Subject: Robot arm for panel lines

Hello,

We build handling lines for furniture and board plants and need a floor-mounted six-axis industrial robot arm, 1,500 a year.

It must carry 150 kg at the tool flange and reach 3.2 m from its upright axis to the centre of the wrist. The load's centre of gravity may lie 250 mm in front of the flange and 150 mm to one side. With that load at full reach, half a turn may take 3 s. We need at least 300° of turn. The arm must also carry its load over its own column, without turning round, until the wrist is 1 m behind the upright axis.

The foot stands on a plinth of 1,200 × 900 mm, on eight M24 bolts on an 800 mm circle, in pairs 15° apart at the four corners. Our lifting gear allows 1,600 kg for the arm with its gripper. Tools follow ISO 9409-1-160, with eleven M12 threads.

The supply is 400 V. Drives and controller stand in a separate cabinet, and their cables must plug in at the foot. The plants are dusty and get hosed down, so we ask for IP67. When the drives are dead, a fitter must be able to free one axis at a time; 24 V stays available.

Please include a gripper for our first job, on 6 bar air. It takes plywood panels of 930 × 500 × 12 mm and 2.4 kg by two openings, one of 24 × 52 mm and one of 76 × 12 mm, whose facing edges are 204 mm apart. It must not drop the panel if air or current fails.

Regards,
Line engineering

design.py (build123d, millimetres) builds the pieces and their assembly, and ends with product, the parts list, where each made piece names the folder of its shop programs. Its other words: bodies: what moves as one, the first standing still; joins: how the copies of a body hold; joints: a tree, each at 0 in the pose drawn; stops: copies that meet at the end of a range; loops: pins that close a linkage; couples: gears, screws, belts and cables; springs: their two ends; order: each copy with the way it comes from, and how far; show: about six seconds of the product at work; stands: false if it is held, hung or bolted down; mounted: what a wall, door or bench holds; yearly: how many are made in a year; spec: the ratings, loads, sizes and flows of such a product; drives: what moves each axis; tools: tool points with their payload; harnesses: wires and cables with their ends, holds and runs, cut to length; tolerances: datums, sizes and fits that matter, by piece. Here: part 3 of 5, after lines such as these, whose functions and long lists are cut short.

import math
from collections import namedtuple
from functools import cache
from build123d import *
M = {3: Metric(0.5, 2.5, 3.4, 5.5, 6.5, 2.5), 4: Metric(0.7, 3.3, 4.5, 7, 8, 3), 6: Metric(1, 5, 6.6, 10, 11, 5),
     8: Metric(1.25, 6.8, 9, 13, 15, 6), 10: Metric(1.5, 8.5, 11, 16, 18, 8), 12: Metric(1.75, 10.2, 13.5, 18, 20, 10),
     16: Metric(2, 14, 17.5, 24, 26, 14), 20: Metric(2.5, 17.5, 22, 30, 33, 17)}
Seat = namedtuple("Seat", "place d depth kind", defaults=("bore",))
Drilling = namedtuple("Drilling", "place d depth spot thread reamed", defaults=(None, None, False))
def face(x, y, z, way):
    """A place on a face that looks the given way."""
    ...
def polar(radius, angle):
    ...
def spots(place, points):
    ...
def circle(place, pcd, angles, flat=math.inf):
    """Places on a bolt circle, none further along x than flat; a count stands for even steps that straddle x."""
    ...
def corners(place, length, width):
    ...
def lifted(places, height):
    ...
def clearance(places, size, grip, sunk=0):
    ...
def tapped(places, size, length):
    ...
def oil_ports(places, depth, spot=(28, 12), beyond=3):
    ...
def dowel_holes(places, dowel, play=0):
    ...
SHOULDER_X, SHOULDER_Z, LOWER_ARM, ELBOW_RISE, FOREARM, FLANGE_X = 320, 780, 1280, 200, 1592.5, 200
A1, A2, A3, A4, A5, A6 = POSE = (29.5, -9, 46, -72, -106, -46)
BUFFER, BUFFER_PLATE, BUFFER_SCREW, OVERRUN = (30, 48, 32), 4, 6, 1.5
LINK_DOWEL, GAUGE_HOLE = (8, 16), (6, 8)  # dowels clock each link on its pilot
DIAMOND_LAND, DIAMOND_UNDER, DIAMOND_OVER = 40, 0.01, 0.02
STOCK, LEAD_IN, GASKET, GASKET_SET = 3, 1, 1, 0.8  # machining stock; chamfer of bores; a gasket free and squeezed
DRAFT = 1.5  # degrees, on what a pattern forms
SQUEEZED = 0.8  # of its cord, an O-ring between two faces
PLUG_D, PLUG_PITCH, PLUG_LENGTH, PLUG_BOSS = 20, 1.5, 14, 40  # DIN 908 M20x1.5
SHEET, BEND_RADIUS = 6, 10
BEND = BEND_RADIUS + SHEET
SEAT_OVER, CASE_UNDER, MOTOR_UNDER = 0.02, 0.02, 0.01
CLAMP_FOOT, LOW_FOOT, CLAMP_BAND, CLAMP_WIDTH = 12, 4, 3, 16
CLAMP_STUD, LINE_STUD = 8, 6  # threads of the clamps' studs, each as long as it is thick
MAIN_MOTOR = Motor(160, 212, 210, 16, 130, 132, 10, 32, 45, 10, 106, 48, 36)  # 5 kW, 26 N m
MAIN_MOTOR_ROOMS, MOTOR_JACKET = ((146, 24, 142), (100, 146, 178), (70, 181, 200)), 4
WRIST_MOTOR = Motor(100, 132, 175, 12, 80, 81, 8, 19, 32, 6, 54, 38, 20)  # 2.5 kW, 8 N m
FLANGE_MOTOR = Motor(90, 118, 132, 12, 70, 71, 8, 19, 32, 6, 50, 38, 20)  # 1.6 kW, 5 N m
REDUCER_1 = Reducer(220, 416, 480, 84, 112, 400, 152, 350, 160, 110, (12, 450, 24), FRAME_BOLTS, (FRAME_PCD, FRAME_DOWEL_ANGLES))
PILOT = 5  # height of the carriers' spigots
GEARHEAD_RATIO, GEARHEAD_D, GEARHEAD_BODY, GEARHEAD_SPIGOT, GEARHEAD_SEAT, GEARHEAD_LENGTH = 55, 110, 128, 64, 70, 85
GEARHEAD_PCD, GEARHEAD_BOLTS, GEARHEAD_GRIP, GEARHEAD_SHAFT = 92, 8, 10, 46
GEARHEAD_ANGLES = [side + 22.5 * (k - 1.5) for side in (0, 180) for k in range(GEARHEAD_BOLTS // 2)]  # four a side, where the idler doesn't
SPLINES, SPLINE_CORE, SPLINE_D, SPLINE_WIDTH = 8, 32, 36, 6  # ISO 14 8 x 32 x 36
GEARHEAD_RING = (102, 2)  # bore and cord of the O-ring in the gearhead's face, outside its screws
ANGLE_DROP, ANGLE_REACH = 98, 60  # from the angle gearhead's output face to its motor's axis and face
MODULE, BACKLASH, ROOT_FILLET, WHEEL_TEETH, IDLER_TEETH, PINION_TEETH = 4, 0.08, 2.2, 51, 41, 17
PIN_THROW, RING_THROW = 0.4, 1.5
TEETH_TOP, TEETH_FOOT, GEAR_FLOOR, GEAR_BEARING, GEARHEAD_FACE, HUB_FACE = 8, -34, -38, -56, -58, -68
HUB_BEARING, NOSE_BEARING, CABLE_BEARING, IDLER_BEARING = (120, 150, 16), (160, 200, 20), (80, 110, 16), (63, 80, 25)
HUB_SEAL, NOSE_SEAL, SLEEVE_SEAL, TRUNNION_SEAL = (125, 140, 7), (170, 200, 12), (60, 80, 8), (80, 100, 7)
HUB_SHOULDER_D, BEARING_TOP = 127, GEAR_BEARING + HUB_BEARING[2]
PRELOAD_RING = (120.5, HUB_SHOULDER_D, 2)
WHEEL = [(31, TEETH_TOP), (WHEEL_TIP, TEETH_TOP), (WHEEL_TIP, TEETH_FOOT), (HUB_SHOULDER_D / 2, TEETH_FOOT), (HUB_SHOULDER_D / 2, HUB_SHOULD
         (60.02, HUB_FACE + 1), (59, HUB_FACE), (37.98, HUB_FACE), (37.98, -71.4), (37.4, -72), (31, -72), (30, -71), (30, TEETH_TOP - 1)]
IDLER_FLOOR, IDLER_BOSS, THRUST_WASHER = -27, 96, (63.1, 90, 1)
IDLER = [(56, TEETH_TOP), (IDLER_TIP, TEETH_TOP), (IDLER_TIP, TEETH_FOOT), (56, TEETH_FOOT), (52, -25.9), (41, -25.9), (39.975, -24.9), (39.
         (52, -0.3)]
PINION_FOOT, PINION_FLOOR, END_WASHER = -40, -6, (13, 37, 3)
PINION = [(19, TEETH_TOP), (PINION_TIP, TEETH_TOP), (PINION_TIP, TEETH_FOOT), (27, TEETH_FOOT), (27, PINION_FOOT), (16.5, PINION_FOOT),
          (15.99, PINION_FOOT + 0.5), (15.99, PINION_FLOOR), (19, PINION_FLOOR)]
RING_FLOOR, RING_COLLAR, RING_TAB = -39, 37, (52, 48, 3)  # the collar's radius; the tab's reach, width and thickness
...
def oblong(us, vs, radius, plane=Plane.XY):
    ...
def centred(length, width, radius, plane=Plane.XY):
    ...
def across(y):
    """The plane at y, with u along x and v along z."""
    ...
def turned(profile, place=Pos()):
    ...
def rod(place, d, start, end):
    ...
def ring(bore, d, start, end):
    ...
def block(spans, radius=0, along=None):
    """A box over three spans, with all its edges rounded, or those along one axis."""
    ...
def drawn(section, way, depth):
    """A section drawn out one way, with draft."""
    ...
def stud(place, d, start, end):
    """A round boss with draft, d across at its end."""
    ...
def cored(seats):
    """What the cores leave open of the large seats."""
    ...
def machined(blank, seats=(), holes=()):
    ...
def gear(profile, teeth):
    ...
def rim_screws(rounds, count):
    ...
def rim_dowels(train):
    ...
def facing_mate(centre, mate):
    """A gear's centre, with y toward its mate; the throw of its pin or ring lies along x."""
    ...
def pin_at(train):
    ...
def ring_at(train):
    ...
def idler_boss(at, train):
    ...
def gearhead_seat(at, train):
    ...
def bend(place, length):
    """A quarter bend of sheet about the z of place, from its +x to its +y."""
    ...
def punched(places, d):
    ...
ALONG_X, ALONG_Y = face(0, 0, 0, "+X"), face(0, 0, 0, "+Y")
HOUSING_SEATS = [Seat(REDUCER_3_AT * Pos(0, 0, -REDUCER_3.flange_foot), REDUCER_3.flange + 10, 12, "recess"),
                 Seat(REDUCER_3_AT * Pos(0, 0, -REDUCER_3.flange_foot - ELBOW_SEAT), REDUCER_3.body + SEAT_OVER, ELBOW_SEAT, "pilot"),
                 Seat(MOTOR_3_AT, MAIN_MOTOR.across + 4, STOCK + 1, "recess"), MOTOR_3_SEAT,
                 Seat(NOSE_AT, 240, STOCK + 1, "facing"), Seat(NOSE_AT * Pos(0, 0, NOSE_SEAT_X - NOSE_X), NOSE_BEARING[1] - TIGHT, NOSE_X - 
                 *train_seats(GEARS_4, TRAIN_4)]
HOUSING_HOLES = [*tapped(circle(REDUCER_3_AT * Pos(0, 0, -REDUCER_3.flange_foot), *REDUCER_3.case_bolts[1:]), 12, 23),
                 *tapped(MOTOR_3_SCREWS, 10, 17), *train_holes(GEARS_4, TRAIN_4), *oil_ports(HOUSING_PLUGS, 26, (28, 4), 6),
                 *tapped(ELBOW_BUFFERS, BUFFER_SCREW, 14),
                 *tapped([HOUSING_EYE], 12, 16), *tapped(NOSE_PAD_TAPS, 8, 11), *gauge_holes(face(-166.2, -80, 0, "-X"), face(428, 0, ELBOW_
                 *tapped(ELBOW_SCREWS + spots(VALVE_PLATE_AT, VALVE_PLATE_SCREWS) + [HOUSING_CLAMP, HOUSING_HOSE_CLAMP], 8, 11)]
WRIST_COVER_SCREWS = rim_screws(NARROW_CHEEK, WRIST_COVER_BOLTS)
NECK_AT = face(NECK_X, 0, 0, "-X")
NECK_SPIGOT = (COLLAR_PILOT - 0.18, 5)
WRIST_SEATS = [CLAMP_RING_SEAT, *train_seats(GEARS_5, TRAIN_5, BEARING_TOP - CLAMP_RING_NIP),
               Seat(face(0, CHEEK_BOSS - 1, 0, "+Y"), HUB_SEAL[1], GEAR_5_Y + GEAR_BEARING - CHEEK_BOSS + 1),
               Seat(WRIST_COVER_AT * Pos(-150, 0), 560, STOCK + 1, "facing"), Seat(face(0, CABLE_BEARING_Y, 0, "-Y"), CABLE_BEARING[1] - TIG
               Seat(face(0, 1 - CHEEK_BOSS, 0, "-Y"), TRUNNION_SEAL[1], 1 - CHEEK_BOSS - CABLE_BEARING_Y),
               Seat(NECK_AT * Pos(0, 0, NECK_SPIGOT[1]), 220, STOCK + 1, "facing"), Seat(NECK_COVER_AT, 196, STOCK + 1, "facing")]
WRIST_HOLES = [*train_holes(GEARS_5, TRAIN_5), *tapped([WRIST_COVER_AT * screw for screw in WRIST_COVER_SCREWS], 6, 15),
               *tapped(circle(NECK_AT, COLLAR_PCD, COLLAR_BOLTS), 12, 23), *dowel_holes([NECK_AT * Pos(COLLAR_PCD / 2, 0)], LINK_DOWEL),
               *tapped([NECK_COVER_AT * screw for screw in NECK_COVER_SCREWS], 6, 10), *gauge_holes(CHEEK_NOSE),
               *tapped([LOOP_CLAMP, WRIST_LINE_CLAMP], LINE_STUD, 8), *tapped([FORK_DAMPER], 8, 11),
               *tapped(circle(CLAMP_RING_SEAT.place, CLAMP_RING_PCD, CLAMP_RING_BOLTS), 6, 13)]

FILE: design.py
@cache
def arm_housing_casting():
    axis_4, gears = face(0, 0, ELBOW_RISE, "+X"), Plane(GEARS_4)
    barrel, room = (turned(profile, ALONG_Y).cut(rod(axis_4, d, -ELBOW_RISE, ELBOW_RISE)) for profile, d in zip((ELBOW_BARREL, ELBOW_ROOM), ELBOW_SADDLE))
    with BuildPart() as web:
        add([drawn(outline(HOUSING_WEB, across(0)), way, abs(y)) for way, y in zip(("-Y", "+Y"), HOUSING_WEB_Y)])
        fillet(web.faces().filter_by(Plane.XZ).edges(), 7)
    with BuildPart() as housing:
        extrude(belted(TRAIN_4.rounds, 0, gears.offset(STOCK)), -GEARHEAD_FACE, dir=(1, 0, 0))
        fillet(housing.faces().sort_by(Axis.X)[-1].edges(), 12)
        add(turned(HOUSING_BARREL, axis_4))
        add(web.part)
        add([block(HOUSING_TOP_PAD, 10, Axis.Z), drawn(oblong(*HOUSING_SIDE_PAD, across(-60)), "-Y", 74), block(HOUSING_LUG, 10, Axis.X)])
        add([drawn(oblong(*NOSE_PAD, across(NOSE_PAD_Y + 24)), "-Y", 24), *[drawn(oblong(*HOUSING_RIB, across(0)), way, HOUSING_RIB_WIDTH / 2) for way in ("-Y", "+Y")]])
        add([stud(place, 30, -40, 0) for place in (HOUSING_CLAMP, HOUSING_HOSE_CLAMP, HOUSING_EYE)])
        add(rod(gearhead_seat(GEARS_4, TRAIN_4).place, GEARHEAD_D, -10, STOCK))
        extrude(outline(WEB_POCKET, across(WEB_POCKET_Y)), 70, dir=(0, -1, 0), taper=-2 * DRAFT, mode=Mode.SUBTRACT)
        for buffer, thick in zip(ELBOW_BUFFERS, ELBOW_PADS_THICK):
            loft([buffer * oblong((-ELBOW_PAD_WIDTH / 2 - more, ELBOW_PAD_WIDTH / 2 + more), (-thick - 2 * more, 0), 3, Plane.YZ.offset(x))
                  for x, more in ((-BUFFER[0] / 2, 0), (105, 3))])
        extrude(belted(TRAIN_4.rounds, CASE_WALL, gears.offset(GEAR_FLOOR + 1)), 50, dir=(-1, 0, 0), mode=Mode.SUBTRACT)
        add(turned(HOUSING_ROOM, axis_4), mode=Mode.SUBTRACT)
        add([barrel, rod(HOUSING_PLUGS[0], PLUG_BOSS, -14, STOCK), idler_boss(GEARS_4, TRAIN_4)])
        add([room, rod(MOTOR_3_AT, MAIN_MOTOR.spigot - 2 * STOCK, -60, 0),
             rod(GEARS_4 * ring_at(TRAIN_4), GEARHEAD_SEAT - 2 * STOCK, -31, 0)], mode=Mode.SUBTRACT)
        add([stud(place, MOTOR_3_BOSS[0], -STOCK, -MOTOR_3_BOSS[1]) for place in MOTOR_3_SCREWS])
        add(cored(HOUSING_SEATS), mode=Mode.SUBTRACT)
    return housing.part


def make_arm_housing():
    return machined(arm_housing_casting(), HOUSING_SEATS + [gearhead_seat(GEARS_4, TRAIN_4)], HOUSING_HOLES)


def tube_body(stock=()):
    with BuildPart() as tube:
        add([turned(profile, ALONG_X) for profile in (FOREARM_TUBE, *stock)])
        add(drawn(oblong(*TUBE_PAD, across(0)), "-Y", -TUBE_PAD_Y).cut(turned(TUBE_PAD_ROOT, ALONG_X)))
        with BuildSketch(across(-50)):
            with Locations((TUBE_WINDOW_X, 0)):
                SlotOverall(*TUBE_WINDOW)
        extrude(amount=60, mode=Mode.SUBTRACT)
    return tube.part


def make_forearm_tube():
    return machined(tube_body(), holes=TUBE_HOLES)


def shaft_casting():
    with BuildPart() as shaft:
        add([turned(profile, ALONG_X) for profile in (FOREARM_SHAFT, *SHAFT_STOCK)])
    return shaft.part


def make_forearm_shaft():
    return machined(turned(FOREARM_SHAFT, ALONG_X), holes=SHAFT_HOLES)


def duct_rib(root, top):
    inner, outer = DUCT_RIB
    section = outline([(root, inner), (top, inner + 0.5, 1.5), (top, outer - 0.5, 1.5), (root, outer)], Plane.YZ)
    return [Solid.extrude(section, (DUCT_START, 0, 0)), Solid.revolve(section, 90 - DUCT_END, Axis.Y)]


@cache
def wrist_casting():
    def sections(rows):
        return [outline([(right + 2, -half, radius), (left - 2, -half, radius), (left, 0), (left - 2, half, radius), (right + 2, half, radius), (right, 0)],
                        Plane.YZ.offset(x)) for x, right, left, half, radius in rows]
    cheeks = ((NARROW_CHEEK, WRIST_COVER_Y - STOCK), (NARROW_CHEEK, -80), (TRAIN_5.rounds, 100), (TRAIN_5.rounds, GEAR_5_Y + STOCK))
    gap = [(200, -FORK_HALF), (200, FORK_HALF), (FORK_ROOT, FORK_HALF, FORK_RADIUS), (FORK_ROOT, -FORK_HALF, FORK_RADIUS)]
    with BuildPart() as wrist:
        loft([belted(rounds, 0, across(y)) for rounds, y in cheeks], ruled=True)
        extrude(outline(gap), 150, both=True, mode=Mode.SUBTRACT)
        fillet(wrist.edges(Select.NEW), FORK_BLEND)
        loft(sections(WRIST_BODY))
        add(turned(NECK, ALONG_X))
        add([turned(profile, face(0, 0, 0, way)) for way, profile in CHEEK_BOSSES.items()])
        add([stud(WRIST_LINE_CLAMP, 28, -12, 0), FORK_DAMPER * block(((-26, 26), (-30, 30), (-10, 0)), 6, Axis.Z)])
        add([NECK_COVER_AT * Solid.extrude(centred(*NECK_COVER, Plane.XY.offset(STOCK)), (0, 0, -40)), rod(CHEEK_STUD, 16, -FORK_BLEND, 6)])
        loft(sections(WRIST_ROOM), mode=Mode.SUBTRACT)
        add([rod(ALONG_X, NECK_BORE, NECK_X - 10, -480), block(WRIST_HATCH, 16, Axis.Y), rod(Pos(TRAIN_5.pinion[0], 0) * ALONG_Y, GEARHEAD_BODY + 4, *WRIST_HATCH[1]),
             NECK_COVER_AT * Solid.extrude(centred(*NECK_WINDOW, Plane.XY.offset(10)), (0, 0, -55))], mode=Mode.SUBTRACT)
        extrude(belted(NARROW_CHEEK, CASE_WALL, across(CHANNEL_Y)), 30, dir=(0, -1, 0), mode=Mode.SUBTRACT)
        extrude(belted(TRAIN_5.rounds, CASE_WALL, across(GEAR_5_Y + GEAR_FLOOR + 1)), 50, dir=(0, 1, 0), mode=Mode.SUBTRACT)
        add([rod(gearhead_seat(GEARS_5, TRAIN_5).place, GEARHEAD_D, -10, STOCK), idler_boss(GEARS_5, TRAIN_5)])
        add(duct_rib(CHANNEL_Y + 1, WRIST_COVER_Y + 1))
        add([rod(ALONG_Y, TRUNNION_SEAL[1] - 2 * STOCK, -120, 0), rod(ALONG_Y, HUB_SEAL[1] - 2 * STOCK, 0, 120),
             rod(GEARS_5 * ring_at(TRAIN_5), GEARHEAD_SEAT - 2 * STOCK, -31, 0)], mode=Mode.SUBTRACT)
        add(cored(WRIST_SEATS), mode=Mode.SUBTRACT)
    return wrist.part


def make_wrist_housing():
    with BuildPart() as wrist:
        add(machined(wrist_casting(), WRIST_SEATS + [gearhead_seat(GEARS_5, TRAIN_5)], WRIST_HOLES))
        add(NECK_AT * ring(NECK_SPIGOT[0], 220, 0, 10), mode=Mode.SUBTRACT)
    return wrist.part


@cache
def tilt_casting():
    with BuildPart() as tilt:
        add([block(TILT_BODY, 34, Axis.X), turned(TILT_BARREL, ALONG_X), rod(TILT_PLUGS[0], PLUG_BOSS, -26, STOCK)])
        add([block(TILT_PAD, 24, Axis.Z), block(STAY_PAD, 8, Axis.Z), rod(DRIVE_SIDE, HUB_SHOULDER_D, -30, STOCK), rod(CABLE_SIDE, 90, -20, STOCK)])
        add([rod(MOTOR_6_AT, TILT_ROOM_D, STOCK, 200), block(TILT_CHANNEL, 8, Axis.X)], mode=Mode.SUBTRACT)
        add([*cored(TILT_SEATS), rod(MOTOR_6_AT, FLANGE_MOTOR.spigot - 2 * STOCK, -45, 10)], mode=Mode.SUBTRACT)
    return tilt.part


def make_tilt_housing():
    return machined(tilt_casting(), TILT_SEATS, TILT_HOLES + TILT_CLAMP_TAPS)


@cache
def balancer_casting():
    with BuildPart() as housing:
        add(turned(BALANCER_SHELL))
        add([turned(BALANCER_ROOM), rod(Pos(), ROD_GUIDE_D - 2 * STOCK, 280, 360)], mode=Mode.SUBTRACT)
        add([rod(BALANCER_EYE_AT, 34, -30, 0), *[turned(TRUNNION_BOSS, place) for place in TRUNNIONS]])
    return housing.part


def make_balancer_housing():
    return machined(balancer_casting(), BALANCER_SEATS, LID_TAPS + TRUNNION_TAPS + BALANCER_EYE_TAPS + ROD_GUIDE_TAPS + NOSE_PORTS)


def eye_casting():
    with BuildPart() as eye:
        add([*[stud(ALONG_Y, EYE_D - 1, 0, side * EYE_WIDTH / 2) for side in (1, -1)], turned(EYE_NECK, face(0, 0, 0, "-Z"))])
        add(rod(ALONG_Y, EYE_BEARING[1] - 8, -EYE_WIDTH, EYE_WIDTH), mode=Mode.SUBTRACT)
    return eye.part


def make_balancer_eye():
    return machined(eye_casting(), EYE_SEATS, EYE_HOLES)


# ---------------------------------------------------------------- cast covers; z = 0 is the joint face
UNDERSIDE = face(0, 0, 0, "-Z")
JOINT_FACE = Seat(UNDERSIDE, 900, STOCK + 1, "facing")


def lid_body(rounds, height, edge):
    with BuildPart() as lid:
        loft([belted(rounds, inset, Plane.XY.offset(z)) for z, inset in ((-STOCK, 0), (height, 0.8))])
        fillet(lid.faces().sort_by(Axis.Z)[-1].edges(), edge)
    return lid.part


def gear_cover(train, clamps):
    """A dished cover, with bosses for the idler's pin, the oil plugs and the clamps."""
    bosses = [(pin_at(train), PIN_D + 22), *[(Pos(*plug), PLUG_BOSS) for plug in train.plugs], *[(Pos(0, 0, -COVER_BOSS) * clamp, 22) for clamp in clamps]]
    with BuildPart() as cover:
        add(lid_body(train.rounds, COVER_THICK, 8))
        loft([belted(train.rounds, inset, Plane.XY.offset(z)) for z, inset in ((-STOCK, CASE_WALL - 0.5), (COVER_ROOM, CASE_WALL + 0.5))], mode=Mode.SUBTRACT)
        add(turned([(0, -STOCK), (IDLER_BOSS / 2 - 1, -STOCK), (IDLER_BOSS / 2 + 1, COVER_ROOM), (0, COVER_ROOM)], pin_at(train)))
        add([turned([(0, COVER_THICK), (d / 2 + 2, COVER_THICK), (d / 2, COVER_BOSS, 2), (0, COVER_BOSS)], place) for place, d in bosses])
    return cover.part


def gear_cover_features(train, clamps):
    seats = [JOINT_FACE, Seat(pin_at(train) * Pos(0, 0, PIN_DEPTH) * UNDERSIDE, PIN_D, PIN_DEPTH)]
    holes = [*clearance(lifted(rim_screws(train.rounds, train.screws), COVER_GRIP), 6, COVER_GRIP, COVER_THICK - COVER_GRIP),
             *oil_ports(spots(Pos(0, 0, COVER_BOSS - 2), train.plugs), 22, (28, 2), 5), *tapped(clamps, LINE_STUD, 8),
             Drilling(pin_at(train) * Pos(0, 0, COVER_BOSS - 2), STEM_D + 0.5, COVER_BOSS - 1 - PIN_DEPTH, (32, 2)),
             *dowel_holes([dowel * UNDERSIDE for dowel in rim_dowels(train)], COVER_DOWEL, DOWEL_PLAY)]
    return seats, holes


COVER_4_SEATS, COVER_4_HOLES = gear_cover_features(TRAIN_4, [REAR_LINE_CLAMP])
COVER_5_SEATS, COVER_5_HOLES = gear_cover_features(TRAIN_5, CHEEK_LINE_CLAMPS)
COVER_4_SEATS.append(Seat(Pos(0, 0, SLEEVE_SEAL_Z) * UNDERSIDE, SLEEVE_SEAL[1], SLEEVE_SEAL_Z - COVER_ROOM))
COVER_4_HOLES += tapped([REAR_CLAMP], CLAMP_STUD, 9)
WRIST_COVER_HOLES = clearance(lifted(WRIST_COVER_SCREWS, 12), 6, 12, WRIST_COVER_HEIGHT - 12) + tapped(WRIST_COVER_TAPS, 6, 5) + WRIST_COVER_PINS
CAP_HOLES = clearance(lifted(CAP_SCREWS, CAP_GRIP), 6, CAP_GRIP, 2)


def housing_cover_casting():
    with BuildPart() as cover:
        add([gear_cover(TRAIN_4, [REAR_CLAMP, REAR_LINE_CLAMP]), turned(SLEEVE_DOME)])
        add(turned([(0, -5), (35, -5), (33, 40), (0, 40)]), mode=Mode.SUBTRACT)
    return cover.part


def make_housing_cover():
    return machined(housing_cover_casting(), COVER_4_SEATS, COVER_4_HOLES)


def cheek_cover_casting():
    return gear_cover(TRAIN_5, CHEEK_LINE_CLAMPS)


def make_cheek_cover():
    return machined(cheek_cover_casting(), COVER_5_SEATS, COVER_5_HOLES)


def wrist_cover_casting():
    room = ((-STOCK - 1, CASE_WALL + 6), (WRIST_COVER_HEIGHT - WRIST_COVER_WALL, CASE_WALL + 1))
    with BuildPart() as cover:
        add(lid_body(NARROW_CHEEK, WRIST_COVER_HEIGHT, 12))
        loft([belted(NARROW_CHEEK, inset, Plane.XY.offset(z)) for z, inset in room], mode=Mode.SUBTRACT)
        fillet(cover.faces().filter_by(Plane.XY).sort_by(Axis.Z)[-2].edges(), 4)
        add([turned([(0, -1), (20, -1), (6, -11, 4), (0, -11)], place) for place in WRIST_COVER_TAPS])
        add([Rot(-90, 0, 0) * rib for rib in duct_rib(WRIST_COVER_WALL - WRIST_COVER_HEIGHT - 1, -1)])
    return cover.part


def make_wrist_cover():
    return machined(wrist_cover_casting(), [JOINT_FACE], WRIST_COVER_HOLES)


def motor_cap_casting():
    with BuildPart() as cap:
        for rows, mode in ((CAP, Mode.ADD), (CAP_ROOM, Mode.SUBTRACT)):
            loft([centred(*sizes, Plane.XY.offset(z)) for z, *sizes in rows], mode=mode)
        add([drawn(place * centred(44, 44, 9), "-Z", 76) for place in corners(Pos(0, 0, CAP_GRIP + 78), *(side + 26 for side in CAP_FIXING))], mode=Mode.SUBTRACT)
    return cap.part


def make_motor_cap():
    return machined(motor_cap_casting(), [JOINT_FACE], CAP_HOLES)


# ---------------------------------------------------------------- turned pieces and gears
def make_gear_wheel():
    return machined(gear(WHEEL, WHEEL_TEETH), holes=WHEEL_HOLES)


def make_idler_gear():
    return gear(IDLER, IDLER_TEETH)


def splines(top, start, end):
    return [Rot(0, 0, 360 * k / SPLINES) * block(((SPLINE_CORE / 2 - 2, top), (-SPLINE_WIDTH / 2, SPLINE_WIDTH / 2), (start, end))) for k in range(SPLINES)]


def make_pinion():
    with BuildPart() as pinion:
        add(gear(PINION, PINION_TEETH))
        add(splines(SPLINE_D / 2, PINION_FOOT, PINION_FLOOR), mode=Mode.SUBTRACT)
    return pinion.part


def make_setting_ring():
    with BuildPart() as setting_ring:
        add(turned(SETTING_RING))
        with BuildSketch() as tab:
            Circle(RING_COLLAR)
            Rectangle(RING_TAB[1], 2 * RING_TAB[0], align=(Align.CENTER, Align.MAX))
            fillet(tab.vertices().group_by(Axis.Y)[1], RING_FILLET)
            SlotArc(Edge.make_circle(RING_LOCK, start_angle=270 - RING_TRAVEL, end_angle=270 + RING_TRAVEL), M[6].clear, mode=Mode.SUBTRACT)
        extrude(amount=1 - RING_FOOT, both=True, mode=Mode.INTERSECT)
    return machined(setting_ring.part, [RING_BORE], WRENCH_HOLES)


def clamp_ring_blank():
    with BuildPart() as clamp_ring:
        add(ring(*CLAMP_RING[:2], 0, CLAMP_RING[2]))
        add(punched(CLAMP_RING_SCREWS, M[6].clear), mode=Mode.SUBTRACT)
    return clamp_ring.part


def make_clamp_ring():
    with BuildPart() as clamp_ring:
        add(clamp_ring_blank())
        with Locations(*CLAMP_RING_SCREWS):
            CounterSinkHole(M[6].clear / 2, SUNK_HEAD * 6 / 2, counter_sink_angle=90)
    return clamp_ring.part


def make_seal_sleeve():
    return machined(turned(SEAL_SLEEVE))


def make_preload_ring():
    return machined(ring(*PRELOAD_RING[:2], 0, PRELOAD_RING[2]))

def make_idler_pin():
    with BuildPart() as pin:
        add([turned(IDLER_PIN), rod(Pos(PIN_THROW, 0), RACEWAY_D, *RACEWAY)])
        add([Rot(0, 0, angle) * block(((-STEM_D, STEM_D), (STEM_FLATS / 2, STEM_D), (STEM_THREAD[1], STEM_TOP))) for angle in (0, 180)], mode=Mode.SUBTRACT)
    return pin.part


def make_cable_sleeve():
    return machined(turned(CABLE_SLEEVE))


def make_cable_trunnion():
    with BuildPart() as trunnion:
        add(turned(CABLE_TRUNNION))
        with BuildSketch(Plane.XY.offset(DRUM_FOOT)):
            SlotArc(Edge.make_circle(DRUM_RADIUS - DRUM_WALL / 2, start_angle=DRUM_GAP[0], end_angle=DRUM_GAP[1]), DRUM_GAP_WIDTH)
        extrude(amount=DRUM_TOP, mode=Mode.SUBTRACT)
    return machined(trunnion.part, holes=TRUNNION_HOLES + DRUM_TIE_HOLES)


def make_turning_disc():
    return machined(turned(TURNING_DISC), holes=DISC_HOLES)


def make_stop_pin():
    return machined(turned(STOP_PIN), holes=STOP_PIN_TAPS)


def make_guard_tube():
    return machined(turned(GUARD_TUBE))


def make_balancer_lid():
    return machined(turned(LID), holes=LID_HOLES + JACK_PORT)


def make_rod_guide():
    return machined(turned(ROD_GUIDE), holes=ROD_GUIDE_HOLES)


def make_balancer_rod():
    return machined(rod(Pos(), ROD_D, 0, ROD_LENGTH), holes=ROD_HOLES)


def make_piston():
    return machined(turned(PISTON))


def make_spring_guide():
    return machined(turned(SPRING_GUIDE))


def coil_tube(coil):
    return ring(coil.outer - 2 * coil.wire, coil.outer, 0, SPRING_LENGTH)


def make_outer_spring():
    return machined(coil_tube(COILS["Outer"]))


def make_middle_spring():
    return machined(coil_tube(COILS["Middle"]))


def make_inner_spring():
    return machined(coil_tube(COILS["Inner"]))


def make_rear_shaft():
    return machined(turned(REAR_SHAFT))


def make_front_shaft():
    return machined(turned(FRONT_SHAFT))


def make_eye_spacer():
    return machined(turned(EYE_SPACER))


# ---------------------------------------------------------------- sheet pieces
def rim_gasket(rounds, count, dowels=()):
    with BuildPart() as gasket:
        extrude(belted(rounds, 0.5), GASKET, dir=(0, 0, 1))
        extrude(belted(rounds, CASE_WALL), GASKET, dir=(0, 0, 1), mode=Mode.SUBTRACT)
        add(punched(rim_screws(rounds, count), M[6].clear) + punched(dowels, COVER_DOWEL[0] + 0.4), mode=Mode.SUBTRACT)
    return gasket.part


def make_housing_gasket():
    return rim_gasket(TRAIN_4.rounds, TRAIN_4.screws, rim_dowels(TRAIN_4))


def make_cheek_gasket():
    return rim_gasket(TRAIN_5.rounds, TRAIN_5.screws, rim_dowels(TRAIN_5))


def make_wrist_gasket():
    return rim_gasket(NARROW_CHEEK, WRIST_COVER_BOLTS)


def make_lid_gasket():
    with BuildPart() as gasket:
        add(ring(BALANCER_BORE + 2 * LEAD_IN, 2 * BALANCER_SHELL[1][0] - 1, 0, GASKET))
        add(punched(circle(Pos(), LID_PCD, LID_BOLTS), M[8].clear), mode=Mode.SUBTRACT)
    return gasket.part


def screwed_plate(size, screws, thickness, window=None):
    with BuildPart() as plate:
        with BuildSketch():
            RectangleRounded(*size)
            if window:
                RectangleRounded(*window, mode=Mode.SUBTRACT)
            with Locations(*screws):
                Circle(M[6].clear / 2, mode=Mode.SUBTRACT)
        extrude(amount=thickness)
    return plate.part


def make_cap_gasket():
    return screwed_plate(CAP[0][1:], CAP_SCREWS, GASKET, CAP_ROOM[0][1:])


def make_board_gasket():
    return screwed_plate(BOARD_COVER, BOARD_COVER_SCREWS, GASKET, (BOARD_ROOM[0][1] - BOARD_ROOM[0][0], BOARD_ROOM[2][1] - BOARD_ROOM[2][0], 12))


def make_neck_gasket():
    return screwed_plate(NECK_COVER, NECK_COVER_SCREWS, GASKET, NECK_WINDOW)


def make_neck_cover():
    return screwed_plate(NECK_COVER, NECK_COVER_SCREWS, NECK_SHEET)


BUTTON_TAPS = [Drilling(place, BUTTON_D - BUTTON_PITCH, 2 * SHEET, None, (BUTTON_D, BUTTON_PITCH, SHEET)) for place in BUTTONS]


def board_cover_blank():
    return screwed_plate(BOARD_COVER, BOARD_COVER_SCREWS, SHEET)


def make_board_cover():
    return machined(board_cover_blank(), holes=BUTTON_TAPS)


POWER_SCREWS = corners(Pos(*POWER_SOCKET, SHEET), *POWER_FIXING)
CONNECTOR_TAPS = [*tapped(POWER_SCREWS, 4, SHEET), *tapped([EARTH_AT], 6, SHEET),
                  *[Drilling(place, SOCKET_HOLE - PLUG_PITCH, 2 * SHEET, None, (SOCKET_HOLE, PLUG_PITCH, SHEET))
                    for place in spots(Pos(0, 0, SHEET), [SIGNAL_SOCKET, VALVE_SOCKET, *AIR_INLETS])]]
VALVE_TAPS = tapped(spots(VALVE_AT, VALVE_FIXING), 4, SHEET)
ARCH_TAPS = tapped(lifted(ARCH_SCREWS, -SHEET), 6, ARCH_THICK)


def connector_blank():
    with BuildPart() as plate:
        with BuildSketch():
            RectangleRounded(*TAIL_PLATE)
            with Locations(POWER_SOCKET):
                RectangleRounded(*POWER_CUTOUT, 3, mode=Mode.SUBTRACT)
        extrude(amount=SHEET)
        add(punched([TAIL_FACE.inverse() * screw for screw in TAIL_SCREWS], M[6].clear), mode=Mode.SUBTRACT)
    return plate.part


def make_connector_plate():
    return machined(connector_blank(), holes=CONNECTOR_TAPS)


# the axis and length of each bend
HARNESS_BEND = (face(HARNESS_WALL_X + BEND, HARNESS_WALL[0][0], DECK_Z + BEND, "+Y") * Rot(0, 0, 90), HARNESS_WALL[1][0] - HARNESS_WALL[0][0])
ELBOW_BEND = (face(ELBOW_WALL_X - BEND, ELBOW_WALL[0][0], ELBOW_BRACKET_Z + BEND, "+Y"), ELBOW_WALL[1][0] - ELBOW_WALL[0][0])
DRESS_BEND = (Pos(DRESS_X + BEND, DRESS_Y - BEND, DRESS_PLATE[0][1]) * Rot(0, 0, 90), DRESS_PLATE[1][1] - DRESS_PLATE[0][1])
MAST_BEND = (Pos(MAST_X - BEND, MAST_Y - BEND, MAST_FOOT_Z[0]), MAST_FOOT_Z[1] - MAST_FOOT_Z[0])


def make_harness_bracket():
    with BuildPart() as bracket:
        extrude(outline(HARNESS_FOOT, Plane.XY.offset(DECK_Z)), SHEET, dir=(0, 0, 1))
        extrude(outline(HARNESS_WALL, Plane(face(HARNESS_WALL_X, 0, DECK_Z, "+X"))), SHEET, dir=(1, 0, 0))
        add(bend(*HARNESS_BEND))
        add(punched(DECK_SCREWS + [AXIS_1_HOSE_CLAMP], M[8].clear), mode=Mode.SUBTRACT)
    return bracket.part


def make_axis_bracket():
    with BuildPart() as bracket:
        add(block(((MAST_X - SHEET, MAST_X), (MAST_Y - 60, MAST_Y - BEND), MAST_FOOT_Z)))
        extrude(outline(MAST_LEG, across(MAST_Y)), SHEET, dir=(0, -1, 0))
        add(bend(*MAST_BEND))
        add(punched(MAST_SCREWS + MAST_CLAMPS, M[8].clear), mode=Mode.SUBTRACT)
    return bracket.part


def make_elbow_bracket():
    with BuildPart() as bracket:
        extrude(outline(ELBOW_FOOT, Plane.XY.offset(ELBOW_BRACKET_Z)), SHEET, dir=(0, 0, 1))
        extrude(outline(ELBOW_WALL, Plane(face(ELBOW_WALL_X, 0, ELBOW_BRACKET_Z, "+X"))), SHEET, dir=(-1, 0, 0))
        add(bend(*ELBOW_BEND))
        add(punched(ELBOW_SCREWS + [ELBOW_CLAMP, ELBOW_HOSE_CLAMP], M[8].clear), mode=Mode.SUBTRACT)
    return bracket.part


def make_hose_bracket():
    with BuildPart() as bracket:
        extrude(outline(DRESS_ARM, across(DRESS_Y)), SHEET, dir=(0, -1, 0))
        extrude(outline(DRESS_PLATE, Plane.YZ.offset(DRESS_X)), SHEET, dir=(1, 0, 0))
        add(bend(*DRESS_BEND))
        add(punched(HORN_SCREWS + DRESS_CLAMPS[2:], M[8].clear) + punched(ARCH_SCREWS, M[6].clear), mode=Mode.SUBTRACT)
        add(punched(spots(face(DRESS_X, 0, 0, "+X"), DRESS_SPARE_HOLES), 14), mode=Mode.SUBTRACT)
    return bracket.part


def arch_blank():
    with BuildPart() as arch:
        extrude(outline(ARCH, Plane.YZ.offset(DRESS_X)), ARCH_THICK, dir=(-1, 0, 0))
        add(punched(DRESS_CLAMPS[:2], M[8].clear), mode=Mode.SUBTRACT)
    return arch.part


def make_hose_arch():
    return machined(arch_blank(), holes=ARCH_TAPS)


def valve_blank():
    with BuildPart() as plate:
        extrude(outline(VALVE_PLATE, Plane(VALVE_PLATE_AT)), SHEET, dir=(1, 0, 0))
        add(punched(spots(VALVE_PLATE_AT, VALVE_PLATE_SCREWS), M[8].clear) + punched(spots(VALVE_PLATE_AT, VALVE_PLATE_WINDOWS), 26), mode=Mode.SUBTRACT)
        add(punched(spots(VALVE_PLATE_AT, VALVE_PLATE_SPARES), 12), mode=Mode.SUBTRACT)
    return plate.part


def make_valve_plate():
    return machined(valve_blank(), holes=VALVE_TAPS)


def make_torque_stay():
    with BuildPart() as stay:
        extrude(outline(STAY, Plane.XY.offset(STAY_Z)), SHEET, dir=(0, 0, 1))
        add(punched(STAY_SCREWS, M[6].clear), mode=Mode.SUBTRACT)
    return stay.part


# ---------------------------------------------------------------- gripper fingers and the panel
FINGER_TIP_X = GRIP_HALF - JAW_X + FINGER_TIP[0] / 2
HOOK_X, HOOK_Z = GRIP_HALF - JAW_X - HOOK_REACH, FINGER_BLOCK[2] + FINGER_TIP[2]


def make_finger():
    with BuildPart() as finger:
        with BuildSketch():
            RectangleRounded(*FINGER_BLOCK[:2], FINGER_RADII[0])
        extrude(amount=FINGER_BLOCK[2])
        with BuildSketch(Plane.XY.offset(FINGER_BLOCK[2])):
            with Locations((FINGER_TIP_X, 0)):
                RectangleRounded(*FINGER_TIP[:2], FINGER_RADII[1])
        extrude(amount=FINGER_TIP[2])
        with BuildSketch(Plane.XY.offset(HOOK_Z)):
            with Locations((FINGER_TIP_X - HOOK_REACH / 2, 0)):
                RectangleRounded(FINGER_TIP[0] + HOOK_REACH, FINGER_TIP[1], FINGER_RADII[1])
        extrude(amount=HOOK_THICK)
        extrude(outline([(HOOK_X, HOOK_Z), (HOOK_X + HOOK_LEAD, HOOK_Z), (HOOK_X, HOOK_Z + HOOK_LEAD)], Plane.XZ), FINGER_TIP[1], both=True, mode=Mode.SUBTRACT)
    return machined(finger.part, holes=FINGER_HOLES)


def make_panel():
    with BuildPart() as panel:
        with BuildSketch():
            Rectangle(*PANEL[:2])
            for places, size in (([(0, PANEL_WINDOW_Y), (0, -PANEL_WINDOW_Y)], PANEL_WINDOW), (PANEL_SLOTS, PANEL_SLOT), (PANEL_SLITS, PANEL_SLIT)):
                with Locations(*places):
                    RectangleRounded(*size, mode=Mode.SUBTRACT)
            with Locations(*PANEL_HOLES):
                Circle(PANEL_HOLE_D / 2, mode=Mode.SUBTRACT)
        extrude(amount=PANEL[2])
    return panel.part


# ---------------------------------------------------------------- boards
def bare_board(size, posts):
    with BuildPart() as board:
        with BuildSketch():
            Rectangle(*size)
            with Locations(*posts):
                Circle(1.6, mode=Mode.SUBTRACT)
        extrude(amount=BOARD_THICK)
    return board.part


def make_measuring_board():
    return bare_board(MEASURING_BOARD, MEASURING_POSTS)


def make_brake_board():
    return bare_board(BRAKE_BOARD, BRAKE_POSTS)


# ---------------------------------------------------------------- bought motors: z runs from the flange to the resolver
# Motors, reducers and gearheads are built for this robot by their makers; their sizes are those of their class, not of one catalogue
SPIGOT, CORD, SOCKET_PITCH, SOCKET_HEIGHT, END_BLOCK = 8, 3, 36, 8, 48
SEAM, MOTOR_LID, MOTOR_GROOVE, MOTOR_GROOVE_PITCH, END_SCREW_PITCH = 1.5, 10, (6, 3), 64, 80  # a seam's width and depth; a groove's width and depth


def seam(place, length, width):
    """The joint line round a case of this section."""
    return place * Solid.extrude(Face(Wire.make_rect(2 * length, 2 * width), [Wire.make_rect(length - 2 * SEAM, width - 2 * SEAM)]), (0, 0, SEAM))


def sunk_heads(places, size):
    """What shows of a bought unit's own screws: the gap round each head, and its socket."""
    socket = Solid.extrude(outline([polar(M[size].key / math.sqrt(3), angle) for angle in range(0, 360, 60)]), (0, 0, -size / 2))
    return [place * cut for place in places for cut in (ring(M[size].head, M[size].spot + 1, -size, 0), socket)]


def o_ring_groove(d, z):
    return ring(d - 4.8, d + 2, z - 2, z + 2)


def motor_rooms(motor):
    """Diameter, start and end of the stator, the brake and the resolver."""
    if motor is MAIN_MOTOR:
        return MAIN_MOTOR_ROOMS
    return [(round(motor.side * d), round(motor.length * start), round(motor.length * end)) for d, start, end in ((0.68, 0.12, 0.6), (0.62, 0.63, 0.78), (0.44, 0.86, 0.95))]


def motor_sockets(motor):
    """The mouths of the power socket and the resolver socket."""
    place = face(motor.side / 2 + SOCKET_HEIGHT, 0, motor.length - END_BLOCK / 2, "+X") if motor is MAIN_MOTOR else Pos(0, 0, motor.length + SOCKET_HEIGHT)
    return spots(place, [(SOCKET_PITCH / 2, 0), (-SOCKET_PITCH / 2, 0)])


@cache
def make_motor_housing(motor):
    screws, flute = corners(Pos(), motor.holes, motor.holes), M[motor.screw].spot + motor.side / 3 - 28
    with BuildPart() as housing:
        extrude(centred(motor.side, motor.side, 4), motor.length, dir=(0, 0, 1))
        add(rod(Pos(), motor.across, 0, motor.length), mode=Mode.INTERSECT)
        add([Rot(0, 0, angle) * block((((motor.holes - flute) / 2, motor.side),) * 2 + ((motor.flange, motor.length - END_BLOCK),), 5, Axis.Z)
             for angle in range(0, 360, 90)], mode=Mode.SUBTRACT)
        add([Rot(0, 0, angle) * block((((motor.holes - M[motor.screw].spot) / 2 - 0.5, motor.side),) * 2 + ((motor.flange, motor.length),), 6, Axis.Z)
             for angle in range(0, 360, 90)], mode=Mode.SUBTRACT)
        add(rod(Pos(), motor_rooms(motor)[0][0] + 2 * MOTOR_JACKET, motor.flange, motor.length - END_BLOCK))
        add([rod(Pos(), motor.spigot - MOTOR_UNDER, -SPIGOT, 0), *[rod(socket, 22, -SOCKET_HEIGHT, 0) for socket in motor_sockets(motor)]])
        add([o_ring_groove(motor.spigot, -SPIGOT / 2), rod(Pos(), motor.shaft + 0.06, -SPIGOT, motor.length - 4), *[rod(Pos(), *room) for room in motor_rooms(motor)],
             *[rod(screw, M[motor.screw].clear, 0, motor.flange) for screw in screws]], mode=Mode.SUBTRACT)
        if motor is MAIN_MOTOR:
            sides, neck = [Rot(0, 0, angle) * face(motor.side / 2, 0, 0, "+X") for angle in range(0, 360, 90)], motor.length - END_BLOCK
            groove = block(((-MOTOR_GROOVE[0] / 2, MOTOR_GROOVE[0] / 2), (motor.flange, neck), (-MOTOR_GROOVE[1], 0)))
            add([side * Pos(u * MOTOR_GROOVE_PITCH / 2, 0) * groove for side in sides for u in (1, -1)], mode=Mode.SUBTRACT)
            add([seam(Pos(0, 0, z), motor.side, motor.side) for z in (neck, motor.length - MOTOR_LID)], mode=Mode.SUBTRACT)
            add(sunk_heads([side * Pos(u * END_SCREW_PITCH / 2, neck + END_BLOCK / 3) for side in sides[::2] for u in (1, -1)], 6), mode=Mode.SUBTRACT)
    return housing.part


@cache
def make_motor_stator(motor):
    return machined(ring(motor.rotor - 4, *motor_rooms(motor)[0]))


@cache
def make_motor_brake(motor):
    return machined(ring(motor.shaft + 1, *motor_rooms(motor)[1]))


@cache
def make_motor_resolver(motor):
    return machined(ring(motor.shaft + 1, *motor_rooms(motor)[2]))


def keyed_shaft(motor):
    key = block(((0, motor.shaft / 2 + 2.5), (-motor.key / 2, motor.key / 2), (-motor.shaft_length, -10)))
    return [rod(Pos(), motor.shaft, -motor.shaft_length, motor.length - 4.1), key]


@cache
def make_motor_rotor(motor):
    _, start, end = motor_rooms(motor)[0]
    with BuildPart() as rotor:
        add([*keyed_shaft(motor), rod(Pos(), motor.rotor - 6, start + 0.1, end - 0.1)])
    return rotor.part


# ---------------------------------------------------------------- bought reducers: z points out of the output face
@cache
def make_input_gear(motor):
    with BuildPart() as pinion:
        add([rod(Pos(), motor.shaft + 10, 1 - motor.gap, -10), rod(Pos(), motor.pinion, -motor.gap - motor.pinion, 1 - motor.gap)])
        add(keyed_shaft(motor), mode=Mode.SUBTRACT)
    return pinion.part


def races(reducer, play):
    """The line between case and carrier, over two main bearings and two cycloid discs."""
    r, length = reducer.carrier / 2 + play, reducer.length
    line = []
    for start, end, rise in ((0.14, 0.28, 7), (0.36, 0.49, 4), (0.53, 0.66, 4), (0.74, 0.88, 7)):
        top, foot = play - round(start * length), -play - round(end * length)
        line += [(r, top), (r + rise, top, 3), (r + rise, foot, 3), (r, foot)]
    return line


@cache
def make_reducer_case(reducer):
    inner, (size, *bolts) = reducer.carrier / 2 + 0.04, reducer.case_bolts
    back = [(reducer.body / 2 - 1, -reducer.length), ((reducer.body - CASE_UNDER) / 2, 1 - reducer.length)]
    if reducer.tail:
        depth, d = reducer.tail
        back = [(d / 2 - 1, -reducer.length), (d / 2, 1 - reducer.length), (d / 2, (d - reducer.body) / 2 - depth), ((reducer.body - CASE_UNDER) / 2, -depth)]
    outside = [(inner, -reducer.length), *back,
               ((reducer.body - CASE_UNDER) / 2, -reducer.flange_foot), (reducer.flange / 2, -reducer.flange_foot), (reducer.flange / 2, -reducer.flange_top),
               (reducer.nose / 2, -reducer.flange_top), (reducer.nose / 2, -4), (inner, -4)]
    with BuildPart() as case:
        add(turned(outside + races(reducer, 0.04)))
        add(o_ring_groove(reducer.body, -reducer.flange_foot - SPIGOT), mode=Mode.SUBTRACT)
    return machined(case.part, holes=clearance(circle(Pos(0, 0, -reducer.flange_top), *bolts), size, reducer.flange_foot - reducer.flange_top))


DRAIN_PORT = oil_ports([Pos(0, 0, -SEAM_Z) * DRAIN_AT], 20, None)


def make_base_reducer_case():
    """From its port the oil is drawn off through a bore that dips to the lowest race."""
    port, sump = DRAIN_PORT[0].place, -0.86 * REDUCER_1.length
    with BuildPart() as case:
        add([make_reducer_case(REDUCER_1), rod(port, 34, -36, 0)])
        add([rod(port, 10, -60, 0), rod(Pos(REDUCER_1.carrier / 2 + 9, 0), 8, sump, port.position.Z)], mode=Mode.SUBTRACT)
    return machined(case.part, holes=DRAIN_PORT)


def carrier_holes(reducer):
    size, *bolts = reducer.output_bolts
    return tapped(circle(Pos(), *bolts), size, size + 13)


@cache
def make_reducer_carrier(reducer, motor, offset=(0, 0)):
    r, bore, pilot = reducer.carrier / 2, reducer.bore / 2, reducer.pilot / 2 - 0.02
    ends = [(r, -reducer.length), (bore, -reducer.length), (bore, PILOT), (pilot - 1, PILOT), (pilot, PILOT - 1), (pilot, 0), (r, 0)]
    pocket = (-motor.pinion - 2, 0) if reducer.bore else (-reducer.length, motor.pinion + 2 - reducer.length)
    with BuildPart() as carrier:
        add(turned(ends + races(reducer, 0)))
        add(rod(Pos(*offset), motor.pinion + 1, *pocket), mode=Mode.SUBTRACT)
    return machined(carrier.part, holes=carrier_holes(reducer) + dowel_holes(circle(Pos(), *reducer.dowels), LINK_DOWEL))


PLANETARY_INPUT, ANGLE_INPUT = face(0, 0, -GEARHEAD_LENGTH, "-Z"), face(-ANGLE_REACH, 0, -ANGLE_DROP, "-X")
PLANET_CARRIER, CROWN_WHEEL = 46, 82  # how far the output's drum reaches into the case


def gearhead_holes(train, motor_at):
    flange = Pos(*train.pinion).inverse() * facing_mate(train.pinion, train.idler)
    return tapped(circle(flange, GEARHEAD_PCD, GEARHEAD_ANGLES), 8, 17) + tapped(corners(motor_at, WRIST_MOTOR.holes, WRIST_MOTOR.holes), 8, 21)


def gearhead_case(shell, train, motor_at, drum):
    with BuildPart() as case:
        add([*shell, rod(Pos(), GEARHEAD_D, -10, 0), rod(Pos(), GEARHEAD_SPIGOT - 0.04, 0, SPIGOT)])
        add([rod(Pos(), GEARHEAD_SHAFT + 0.06, -10, SPIGOT), rod(Pos(), 76, -drum - 0.1, -7.9), rod(motor_at, WRIST_MOTOR.spigot, -SPIGOT - 1, 0),
             rod(motor_at, 34, -ANGLE_REACH, 0), ring(GEARHEAD_RING[0] - 1, GEARHEAD_RING[0] + 4.4, -SQUEEZED * GEARHEAD_RING[1], 0)], mode=Mode.SUBTRACT)
    return machined(case.part, holes=gearhead_holes(train, motor_at))

def make_planetary_case():
    half = WRIST_MOTOR.side / 2
    shell = [rod(Pos(), GEARHEAD_BODY, -66, -8), block(((-half, half), (-half, half), (-GEARHEAD_LENGTH, -56)), 8, Axis.Z)]
    return gearhead_case(shell, TRAIN_4, PLANETARY_INPUT, PLANET_CARRIER)


def make_angle_case():
    half = WRIST_MOTOR.side / 2
    shell = [rod(Pos(), GEARHEAD_BODY, -46, -8), rod(Pos(), GEARHEAD_D, -52, -46), block(((-ANGLE_REACH, half), (-half, half), (-ANGLE_DROP - half, half - ANGLE_DROP)), 8, Axis.X)]
    return gearhead_case(shell, TRAIN_5, ANGLE_INPUT, CROWN_WHEEL)


PINION_TAPS = tapped([Pos(0, 0, PINION_FLOOR - 0.5 - GEARHEAD_FACE)], 12, 24)


def make_gearhead_output(drum):
    shoulder, end = PINION_FOOT - GEARHEAD_FACE, PINION_TAPS[0].place.position.Z
    with BuildPart() as output:
        add([rod(Pos(), 74, -drum, -8), rod(Pos(), GEARHEAD_SHAFT, -8, shoulder), rod(Pos(), SPLINE_CORE, shoulder, end)])
        add(splines(SPLINE_D / 2 - 0.25, shoulder, end))
        if drum == PLANET_CARRIER:
            add(rod(Pos(), WRIST_MOTOR.pinion + 1, -drum, -25), mode=Mode.SUBTRACT)
    return machined(output.part, holes=PINION_TAPS)


# ---------------------------------------------------------------- standard parts
@cache
def make_screw(size, length):
    r, head = size / 2, M[size].head / 2
    with BuildPart() as screw:
        add(turned([(0, -length), (r - 0.6, -length), (r, 0.6 - length), (r, 0), (head, 0), (head, 0.9 * size), (0.88 * head, size), (0, size)]))
        with BuildSketch(Plane.XY.offset(size)):
            RegularPolygon(M[size].key / 2, 6, major_radius=False)
        extrude(amount=-0.55 * size, mode=Mode.SUBTRACT)
    return screw.part


def make_sunk_screw(size, length):
    r, head = size / 2, SUNK_HEAD * size / 2
    with BuildPart() as screw:
        add(turned([(0, -length), (r - 0.6, -length), (r, 0.6 - length), (r, r - head), (head, 0), (0, 0)]))
        with BuildSketch():
            RegularPolygon(size / 3, 6, major_radius=False)
        extrude(amount=-0.44 * size, mode=Mode.SUBTRACT)
    return screw.part


def make_dowel(d, length):
    return machined(rod(Pos(), d, 0, length))


def make_diamond_pin(d, length):
    """A round shank, an undercut, and a head that is relieved to two lands on its y."""
    r, head, slope = (d + DIAMOND_OVER) / 2, (d - DIAMOND_UNDER) / 2, math.tan(math.radians(20))
    waist = r * (math.sin(math.radians(DIAMOND_LAND / 2)) + math.cos(math.radians(DIAMOND_LAND / 2)) * slope)
    with BuildPart() as pin:
        with BuildSketch():
            Circle(r)
        extrude(amount=length / 2)
        with BuildSketch(Plane.XY.offset(length / 2)):
            Polygon((waist, 0), (0, waist / slope), (-waist, 0), (0, -waist / slope), align=None)
        extrude(amount=length / 2)
        add(turned([(0, 0), (r, 0), (r, length / 2 - 0.5), (r - 0.3, length / 2 - 0.2), (r - 0.3, length / 2 + 0.2), (head, length / 2 + 0.5), (head, length - LEAD_IN),
                    (head - LEAD_IN / 2, length), (0, length)]), mode=Mode.INTERSECT)
    return pin.part


def make_washer(bore, d, thickness):
    return machined(ring(bore, d, 0, thickness))


DRAIN_TAPS = [Drilling(Pos(0, 0, DRAIN_LENGTH), 12, 2 * DRAIN_LENGTH, None, (PLUG_D, PLUG_PITCH, PLUG_LENGTH))]


def make_drain_pipe():
    with BuildPart() as pipe:
        with BuildSketch():
            RegularPolygon(13.5, 6, major_radius=False)
        extrude(amount=DRAIN_LENGTH)
        add(rod(Pos(), PLUG_D, 1.5 - PLUG_LENGTH, 0))
    return machined(pipe.part, holes=DRAIN_TAPS)


def make_stud():
    return machined(rod(Pos(), 20, -60, 0))


@cache
def make_oil_plug():
    with BuildPart() as plug:
        add([rod(Pos(), PLUG_D, -PLUG_LENGTH + 1.5, 0), rod(Pos(), 25, 0, 5.5)])
        with BuildSketch(Plane.XY.offset(5.5)):
            RegularPolygon(5, 6, major_radius=False)
        extrude(amount=-7.5, mode=Mode.SUBTRACT)
    return plug.part


def make_nose_plug():
    with BuildPart() as plug:
        add(rod(Pos(), NOSE_PLUG[0], -NOSE_PLUG[2], 0))
        with BuildSketch():
            RegularPolygon(2, 6, major_radius=False)
        extrude(amount=-4, mode=Mode.SUBTRACT)
    return plug.part


def make_breather():
    """Air passes up the stem, through the membrane and out under the cap."""
    with BuildPart() as breather:
        with BuildSketch():
            RegularPolygon(12, 6, major_radius=False)
        extrude(amount=6)
        add([rod(Pos(), PLUG_D, 1.5 - PLUG_LENGTH, 0), turned([(0, 6), (11, 6), (11, 14, 3), (0, 14)])])
        add([rod(Pos(), 10, -PLUG_LENGTH, 11), *[rod(face(0, 0, 8.5, side), 3, -12, 12) for side in ("+X", "+Y")]], mode=Mode.SUBTRACT)
    return breather.part


def make_lock_nut():
    with BuildPart() as nut:
        with BuildSketch():
            RegularPolygon(LOCK_NUT[0] / 2, 6, major_radius=False)
            Circle(STEM_D / 2, mode=Mode.SUBTRACT)
        extrude(amount=LOCK_NUT[1])
    return nut.part


def raceway(bearing, play):
    bore, d, width = bearing
    r, rise = bore / 2 + (d - bore) * 0.22 + play, (d - bore) * 0.14
    return [(r, 0), (r, width / 4 - play), (r + rise, width / 4 - play), (r + rise, 3 * width / 4 + play), (r, 3 * width / 4 + play), (r, width)]


@cache
def make_outer_ring(bearing):
    return machined(turned(raceway(bearing, 0.03) + [(bearing[1] / 2, bearing[2], 0.8), (bearing[1] / 2, 0, 0.8)]))


@cache
def make_inner_ring(bearing):
    return machined(turned(raceway(bearing, 0) + [(bearing[0] / 2, bearing[2], 1), (bearing[0] / 2, 0, 1)]))


def make_sliding_rings(bearing):
    """The outer ring with its rollers, and the plain inner ring that they slide along."""
    bore, d, width = bearing
    track = raceway(bearing, 0)[0][0]
    return [machined(turned([(r, 0), (r, width), (seat / 2, width, 1), (seat / 2, 0, 1)])) for r, seat in ((track + 0.03, d), (track, bore))]


def make_needle_bearing():
    return machined(ring(IDLER_BEARING[0] + 0.02, IDLER_BEARING[1], 0, IDLER_BEARING[2]))


def make_wiper():
    r, rim, width = WIPER[0] / 2, WIPER[1] / 2, WIPER[2]
    return machined(turned([(r + 1, 0), (rim, 0), (rim, width - 1), (r + 1.5, width - 1), (r, width)]))


def make_seal(seal):
    r, rim, width = seal[0] / 2, seal[1] / 2, seal[2]
    return machined(turned([(r + 1.5, 0), (rim, 0), (rim, width), (rim - 2, width), (rim - 2, 2), (r + 3, 2), (r + 3, width - 0.5), (r + 1.5, width - 0.5), (r, width - 2)]))


@cache
def make_o_ring(bore, cord=CORD):
    with BuildPart() as seal:
        Torus((bore + cord) / 2, cord / 2)
    return seal.part


def make_bush():
    bore, d, length, flange, thick = BUSH
    inner, outer = (bore + BUSH_PLAY) / 2, (d + BUSH_TIGHT) / 2
    return machined(turned([(inner, thick), (flange / 2, thick), (flange / 2, 0), (outer, 0), (outer, thick - length), (inner, thick - length)]))


def make_damper(size, screw, grip):
    with BuildPart() as damper:
        with BuildSketch():
            RectangleRounded(*size[:2], 5)
        extrude(amount=size[2])
        fillet(damper.faces().sort_by(Axis.Z)[-1].edges(), 3)
    return machined(damper.part, holes=clearance([Pos(0, 0, grip)], screw, grip, size[2]))


@cache
def make_clamp(bore, stud=0, foot=CLAMP_FOOT):
    """A lined cable clamp on z = 0; the cable runs along x."""
    centre = face(0, 0, foot + bore / 2, "+X")
    with BuildPart() as clamp:
        add([rod(centre, bore + 2 * CLAMP_BAND, -CLAMP_WIDTH / 2, CLAMP_WIDTH / 2), rod(Pos(), 13, 0, foot + 2)])
        add(rod(centre, bore, -CLAMP_WIDTH, CLAMP_WIDTH), mode=Mode.SUBTRACT)
        add(rod(Pos(), stud or CLAMP_STUD, -stud, foot - 2), mode=Mode.ADD if stud else Mode.SUBTRACT)
    return clamp.part


@cache
def make_standoff():
    with BuildPart() as standoff:
        with BuildSketch():
            RegularPolygon(2.75, 6, major_radius=False)
        extrude(amount=STANDOFF)
        add(rod(Pos(), 3, -6, 0))
        add(rod(Pos(), 3, 3, STANDOFF), mode=Mode.SUBTRACT)
    return standoff.part


def make_battery():
    with BuildPart() as battery:
        extrude(centred(*BATTERY[:2], 5), BATTERY[2], dir=(0, 0, 1))
        extrude(centred(96, 14, 4), 3, dir=(0, 0, 1))
        add(punched(spots(Pos(), BATTERY_EARS), M[4].clear), mode=Mode.SUBTRACT)
    return battery.part


def make_power_socket():
    with BuildPart() as socket:
        extrude(centred(POWER_FIXING[0] + 10, 44, 4), 4, dir=(0, 0, 1))
        extrude(centred(120, 43, 4), 28, dir=(0, 0, 1))
        extrude(centred(POWER_CUTOUT[0] - 1, POWER_CUTOUT[1] - 1, 3), 14, dir=(0, 0, -1))
        extrude(centred(*POWER_CUTOUT, 3, Plane.XY.offset(14)), 14, dir=(0, 0, 1), mode=Mode.SUBTRACT)
        add(punched(corners(Pos(), *POWER_FIXING), M[4].clear), mode=Mode.SUBTRACT)
    return socket.part


@cache
def make_bulkhead(mouth, passage=0):
    """A socket or hose coupling that screws into the connector plate."""
    with BuildPart() as socket:
        with BuildSketch():
            RegularPolygon(12, 6, major_radius=False)
        extrude(amount=6)
        add([rod(Pos(), SOCKET_HOLE, -12, 0), rod(Pos(), 17, 6, 20)])
        add(rod(Pos(), mouth, 8, 20), mode=Mode.SUBTRACT)
        if passage:
            add(rod(Pos(), passage, -12, 8), mode=Mode.SUBTRACT)
    return socket.part


def make_button():
    return machined(turned([(0, -14), (BUTTON_D / 2, -14), (BUTTON_D / 2, 0), (8.5, 0), (8.5, 5, 1), (5.5, 5), (5.5, 2), (5, 2), (5, 4.5, 1.5), (0, 4.5)]))


def make_grommet(d, passage):
    bore, r = passage / 2, d / 2
    free = r + 1.3  # the hole squeezes the rubber
    return machined(turned([(bore, -12), (r - 1, -12), (free, -9), (free, 0), (r + 4, 0), (r + 4, 4, 2), (bore, 4)]))


def make_valve():
    with BuildPart() as valve:
        extrude(centred(*VALVE[:2], 4), VALVE[2], dir=(0, 0, 1))
        add([rod(place, M[4].clear, 0, VALVE[2]) for place in spots(Pos(), VALVE_FIXING)], mode=Mode.SUBTRACT)
    return valve.part


UNION_BOLTS = circle(Pos(0, 0, 12), TOOL_PCD, TOOL_BOLTS)
UNION_TAPS = tapped(corners(Pos(0, 0, UNION_LENGTH), *GRIPPER_FIXING), 8, 16)
JAW_TAPS = tapped(spots(Pos(0, 0, JAW[2]), FINGER_FIXING), 8, 16)


def make_union_shaft():
    bore, _, start, end = UNION_RING
    with BuildPart() as shaft:
        add([rod(Pos(), TOOL_RECESS - 0.04, -4, 0), rod(Pos(), UNION_FLANGE[0], 0, UNION_FLANGE[1]), rod(Pos(), bore + 10, 0, UNION_LENGTH)])
        add([ring(bore - 0.08, bore + 20, start - 0.1, end + 0.1), rod(TOOL_DOWEL, TOOL_PIN[0] + 0.04, 0, 14),
             *[rod(port, PORT_D, UNION_LENGTH - 10, UNION_LENGTH) for port in AIR_PORTS]], mode=Mode.SUBTRACT)
    return machined(shaft.part, holes=clearance(UNION_BOLTS, 12, 12, UNION_FLANGE[1] - 12) + UNION_TAPS)


def make_union_ring():
    with BuildPart() as collar:
        add(ring(*UNION_RING))
        add([rod(face(0, 0, UNION_PORT_Z - 8, "+Y"), 12, 60, STAY_Z + SHEET + 1), block(((60, UNION_PORT), (-10, 10), (UNION_PORT_Z - 12, UNION_PORT_Z + 12)))])
    return collar.part


def jaw_foot(start, end, play):
    return [block(((start, end), (-12 - play, 12 + play), (-8, 0))), block(((start, end), (-20 - play, 20 + play), (-18 - play, play - 8)))]


def make_gripper_body():
    with BuildPart() as body:
        extrude(Pos(GRIPPER_X, 0) * centred(*GRIPPER[:2], 5), GRIPPER[2], dir=(0, 0, 1))
        add([Pos(GRIPPER_X, 0, GRIPPER[2]) * Rot(0, 0, angle) * slot for angle in (0, 180)
             for slot in jaw_foot(JAW_X - 24 - JAW_STROKE, JAW_X + 16 + JAW_STROKE, 0.04)], mode=Mode.SUBTRACT)
        add([rod(place, M[8].clear, 0, GRIPPER[2]) for place in corners(Pos(), *GRIPPER_FIXING)], mode=Mode.SUBTRACT)
        for d, depth in ((PORT_D, 10), (PORT_RING[0] + 2 * PORT_RING[1], SQUEEZED * PORT_RING[1])):
            add([rod(port, d, 0, depth) for port in AIR_PORTS], mode=Mode.SUBTRACT)
        for half in (Pos(GRIPPER_X, 0, GRIPPER[2] / 2) * Rot(0, 0, angle) for angle in (0, 180)):
            add(seam(half * face(GRIPPER[0] / 2 - GRIPPER_END, 0, 0, "+X"), *GRIPPER[1:]), mode=Mode.SUBTRACT)
            add(sunk_heads([half * face((k - 1.5) * GRIPPER_SCREW_PITCH, GRIPPER[1] / 2, 0, "+Y") for k in range(4)], 6), mode=Mode.SUBTRACT)
    return body.part


def make_gripper_jaw():
    with BuildPart() as jaw:
        add([block(((-JAW[0] / 2, JAW[0] / 2), (-JAW[1] / 2, JAW[1] / 2), (0.1, JAW[2]))), block(((-20, 16), (-12, 12), (0, 1))), *jaw_foot(-24, 16, 0)])
    return machined(jaw.part, holes=JAW_TAPS)


# ---------------------------------------------------------------- where the links stand
BASE = Rot(0, 0, -90)
FRAME = BASE * Rot(0, 0, A1)
ARM = FRAME * Pos(SHOULDER_X, 0, SHOULDER_Z) * Rot(0, A2, 0)
HOUSING = ARM * Pos(0, 0, LOWER_ARM) * Rot(0, A3, 0)
TUBE = HOUSING * Pos(0, 0, ELBOW_RISE) * Rot(A4, 0, 0)
WRIST = TUBE * Pos(FOREARM, 0, 0)
TILT = WRIST * Rot(0, A5, 0)
TOOL = TILT * face(FLANGE_X, 0, 0, "+X") * Rot(0, 0, A6)
EYE_FROM_SHAFTS = (FRAME.inverse() * ARM * CRANK_AT).position - Vector(BALANCER_X, BALANCER_Y, BALANCER_Z)
BALANCER = FRAME * Pos(BALANCER_X, BALANCER_Y, BALANCER_Z) * Rot(0, math.degrees(math.atan2(EYE_FROM_SHAFTS.X, EYE_FROM_SHAFTS.Z)), 0)
EYE_Z = EYE_FROM_SHAFTS.length
PISTON_Z = EYE_Z - EYE_SHANK - ROD_LENGTH
GUIDE_Z = (PISTON_Z + PISTON_SEAT + SPRING_WALL) / 2
SPRING_LENGTH = SPRING_WALL - GUIDE_Z - GUIDE_HALF
SPRING_FEET = (PISTON_Z + PISTON_SEAT, GUIDE_Z + GUIDE_HALF)
EYE = BALANCER * Pos(0, 0, EYE_Z)
CRANK_PIN, LID_PLACE = ARM * CRANK_AT, BALANCER * Pos(0, 0, BALANCER_REAR - GASKET_SET)
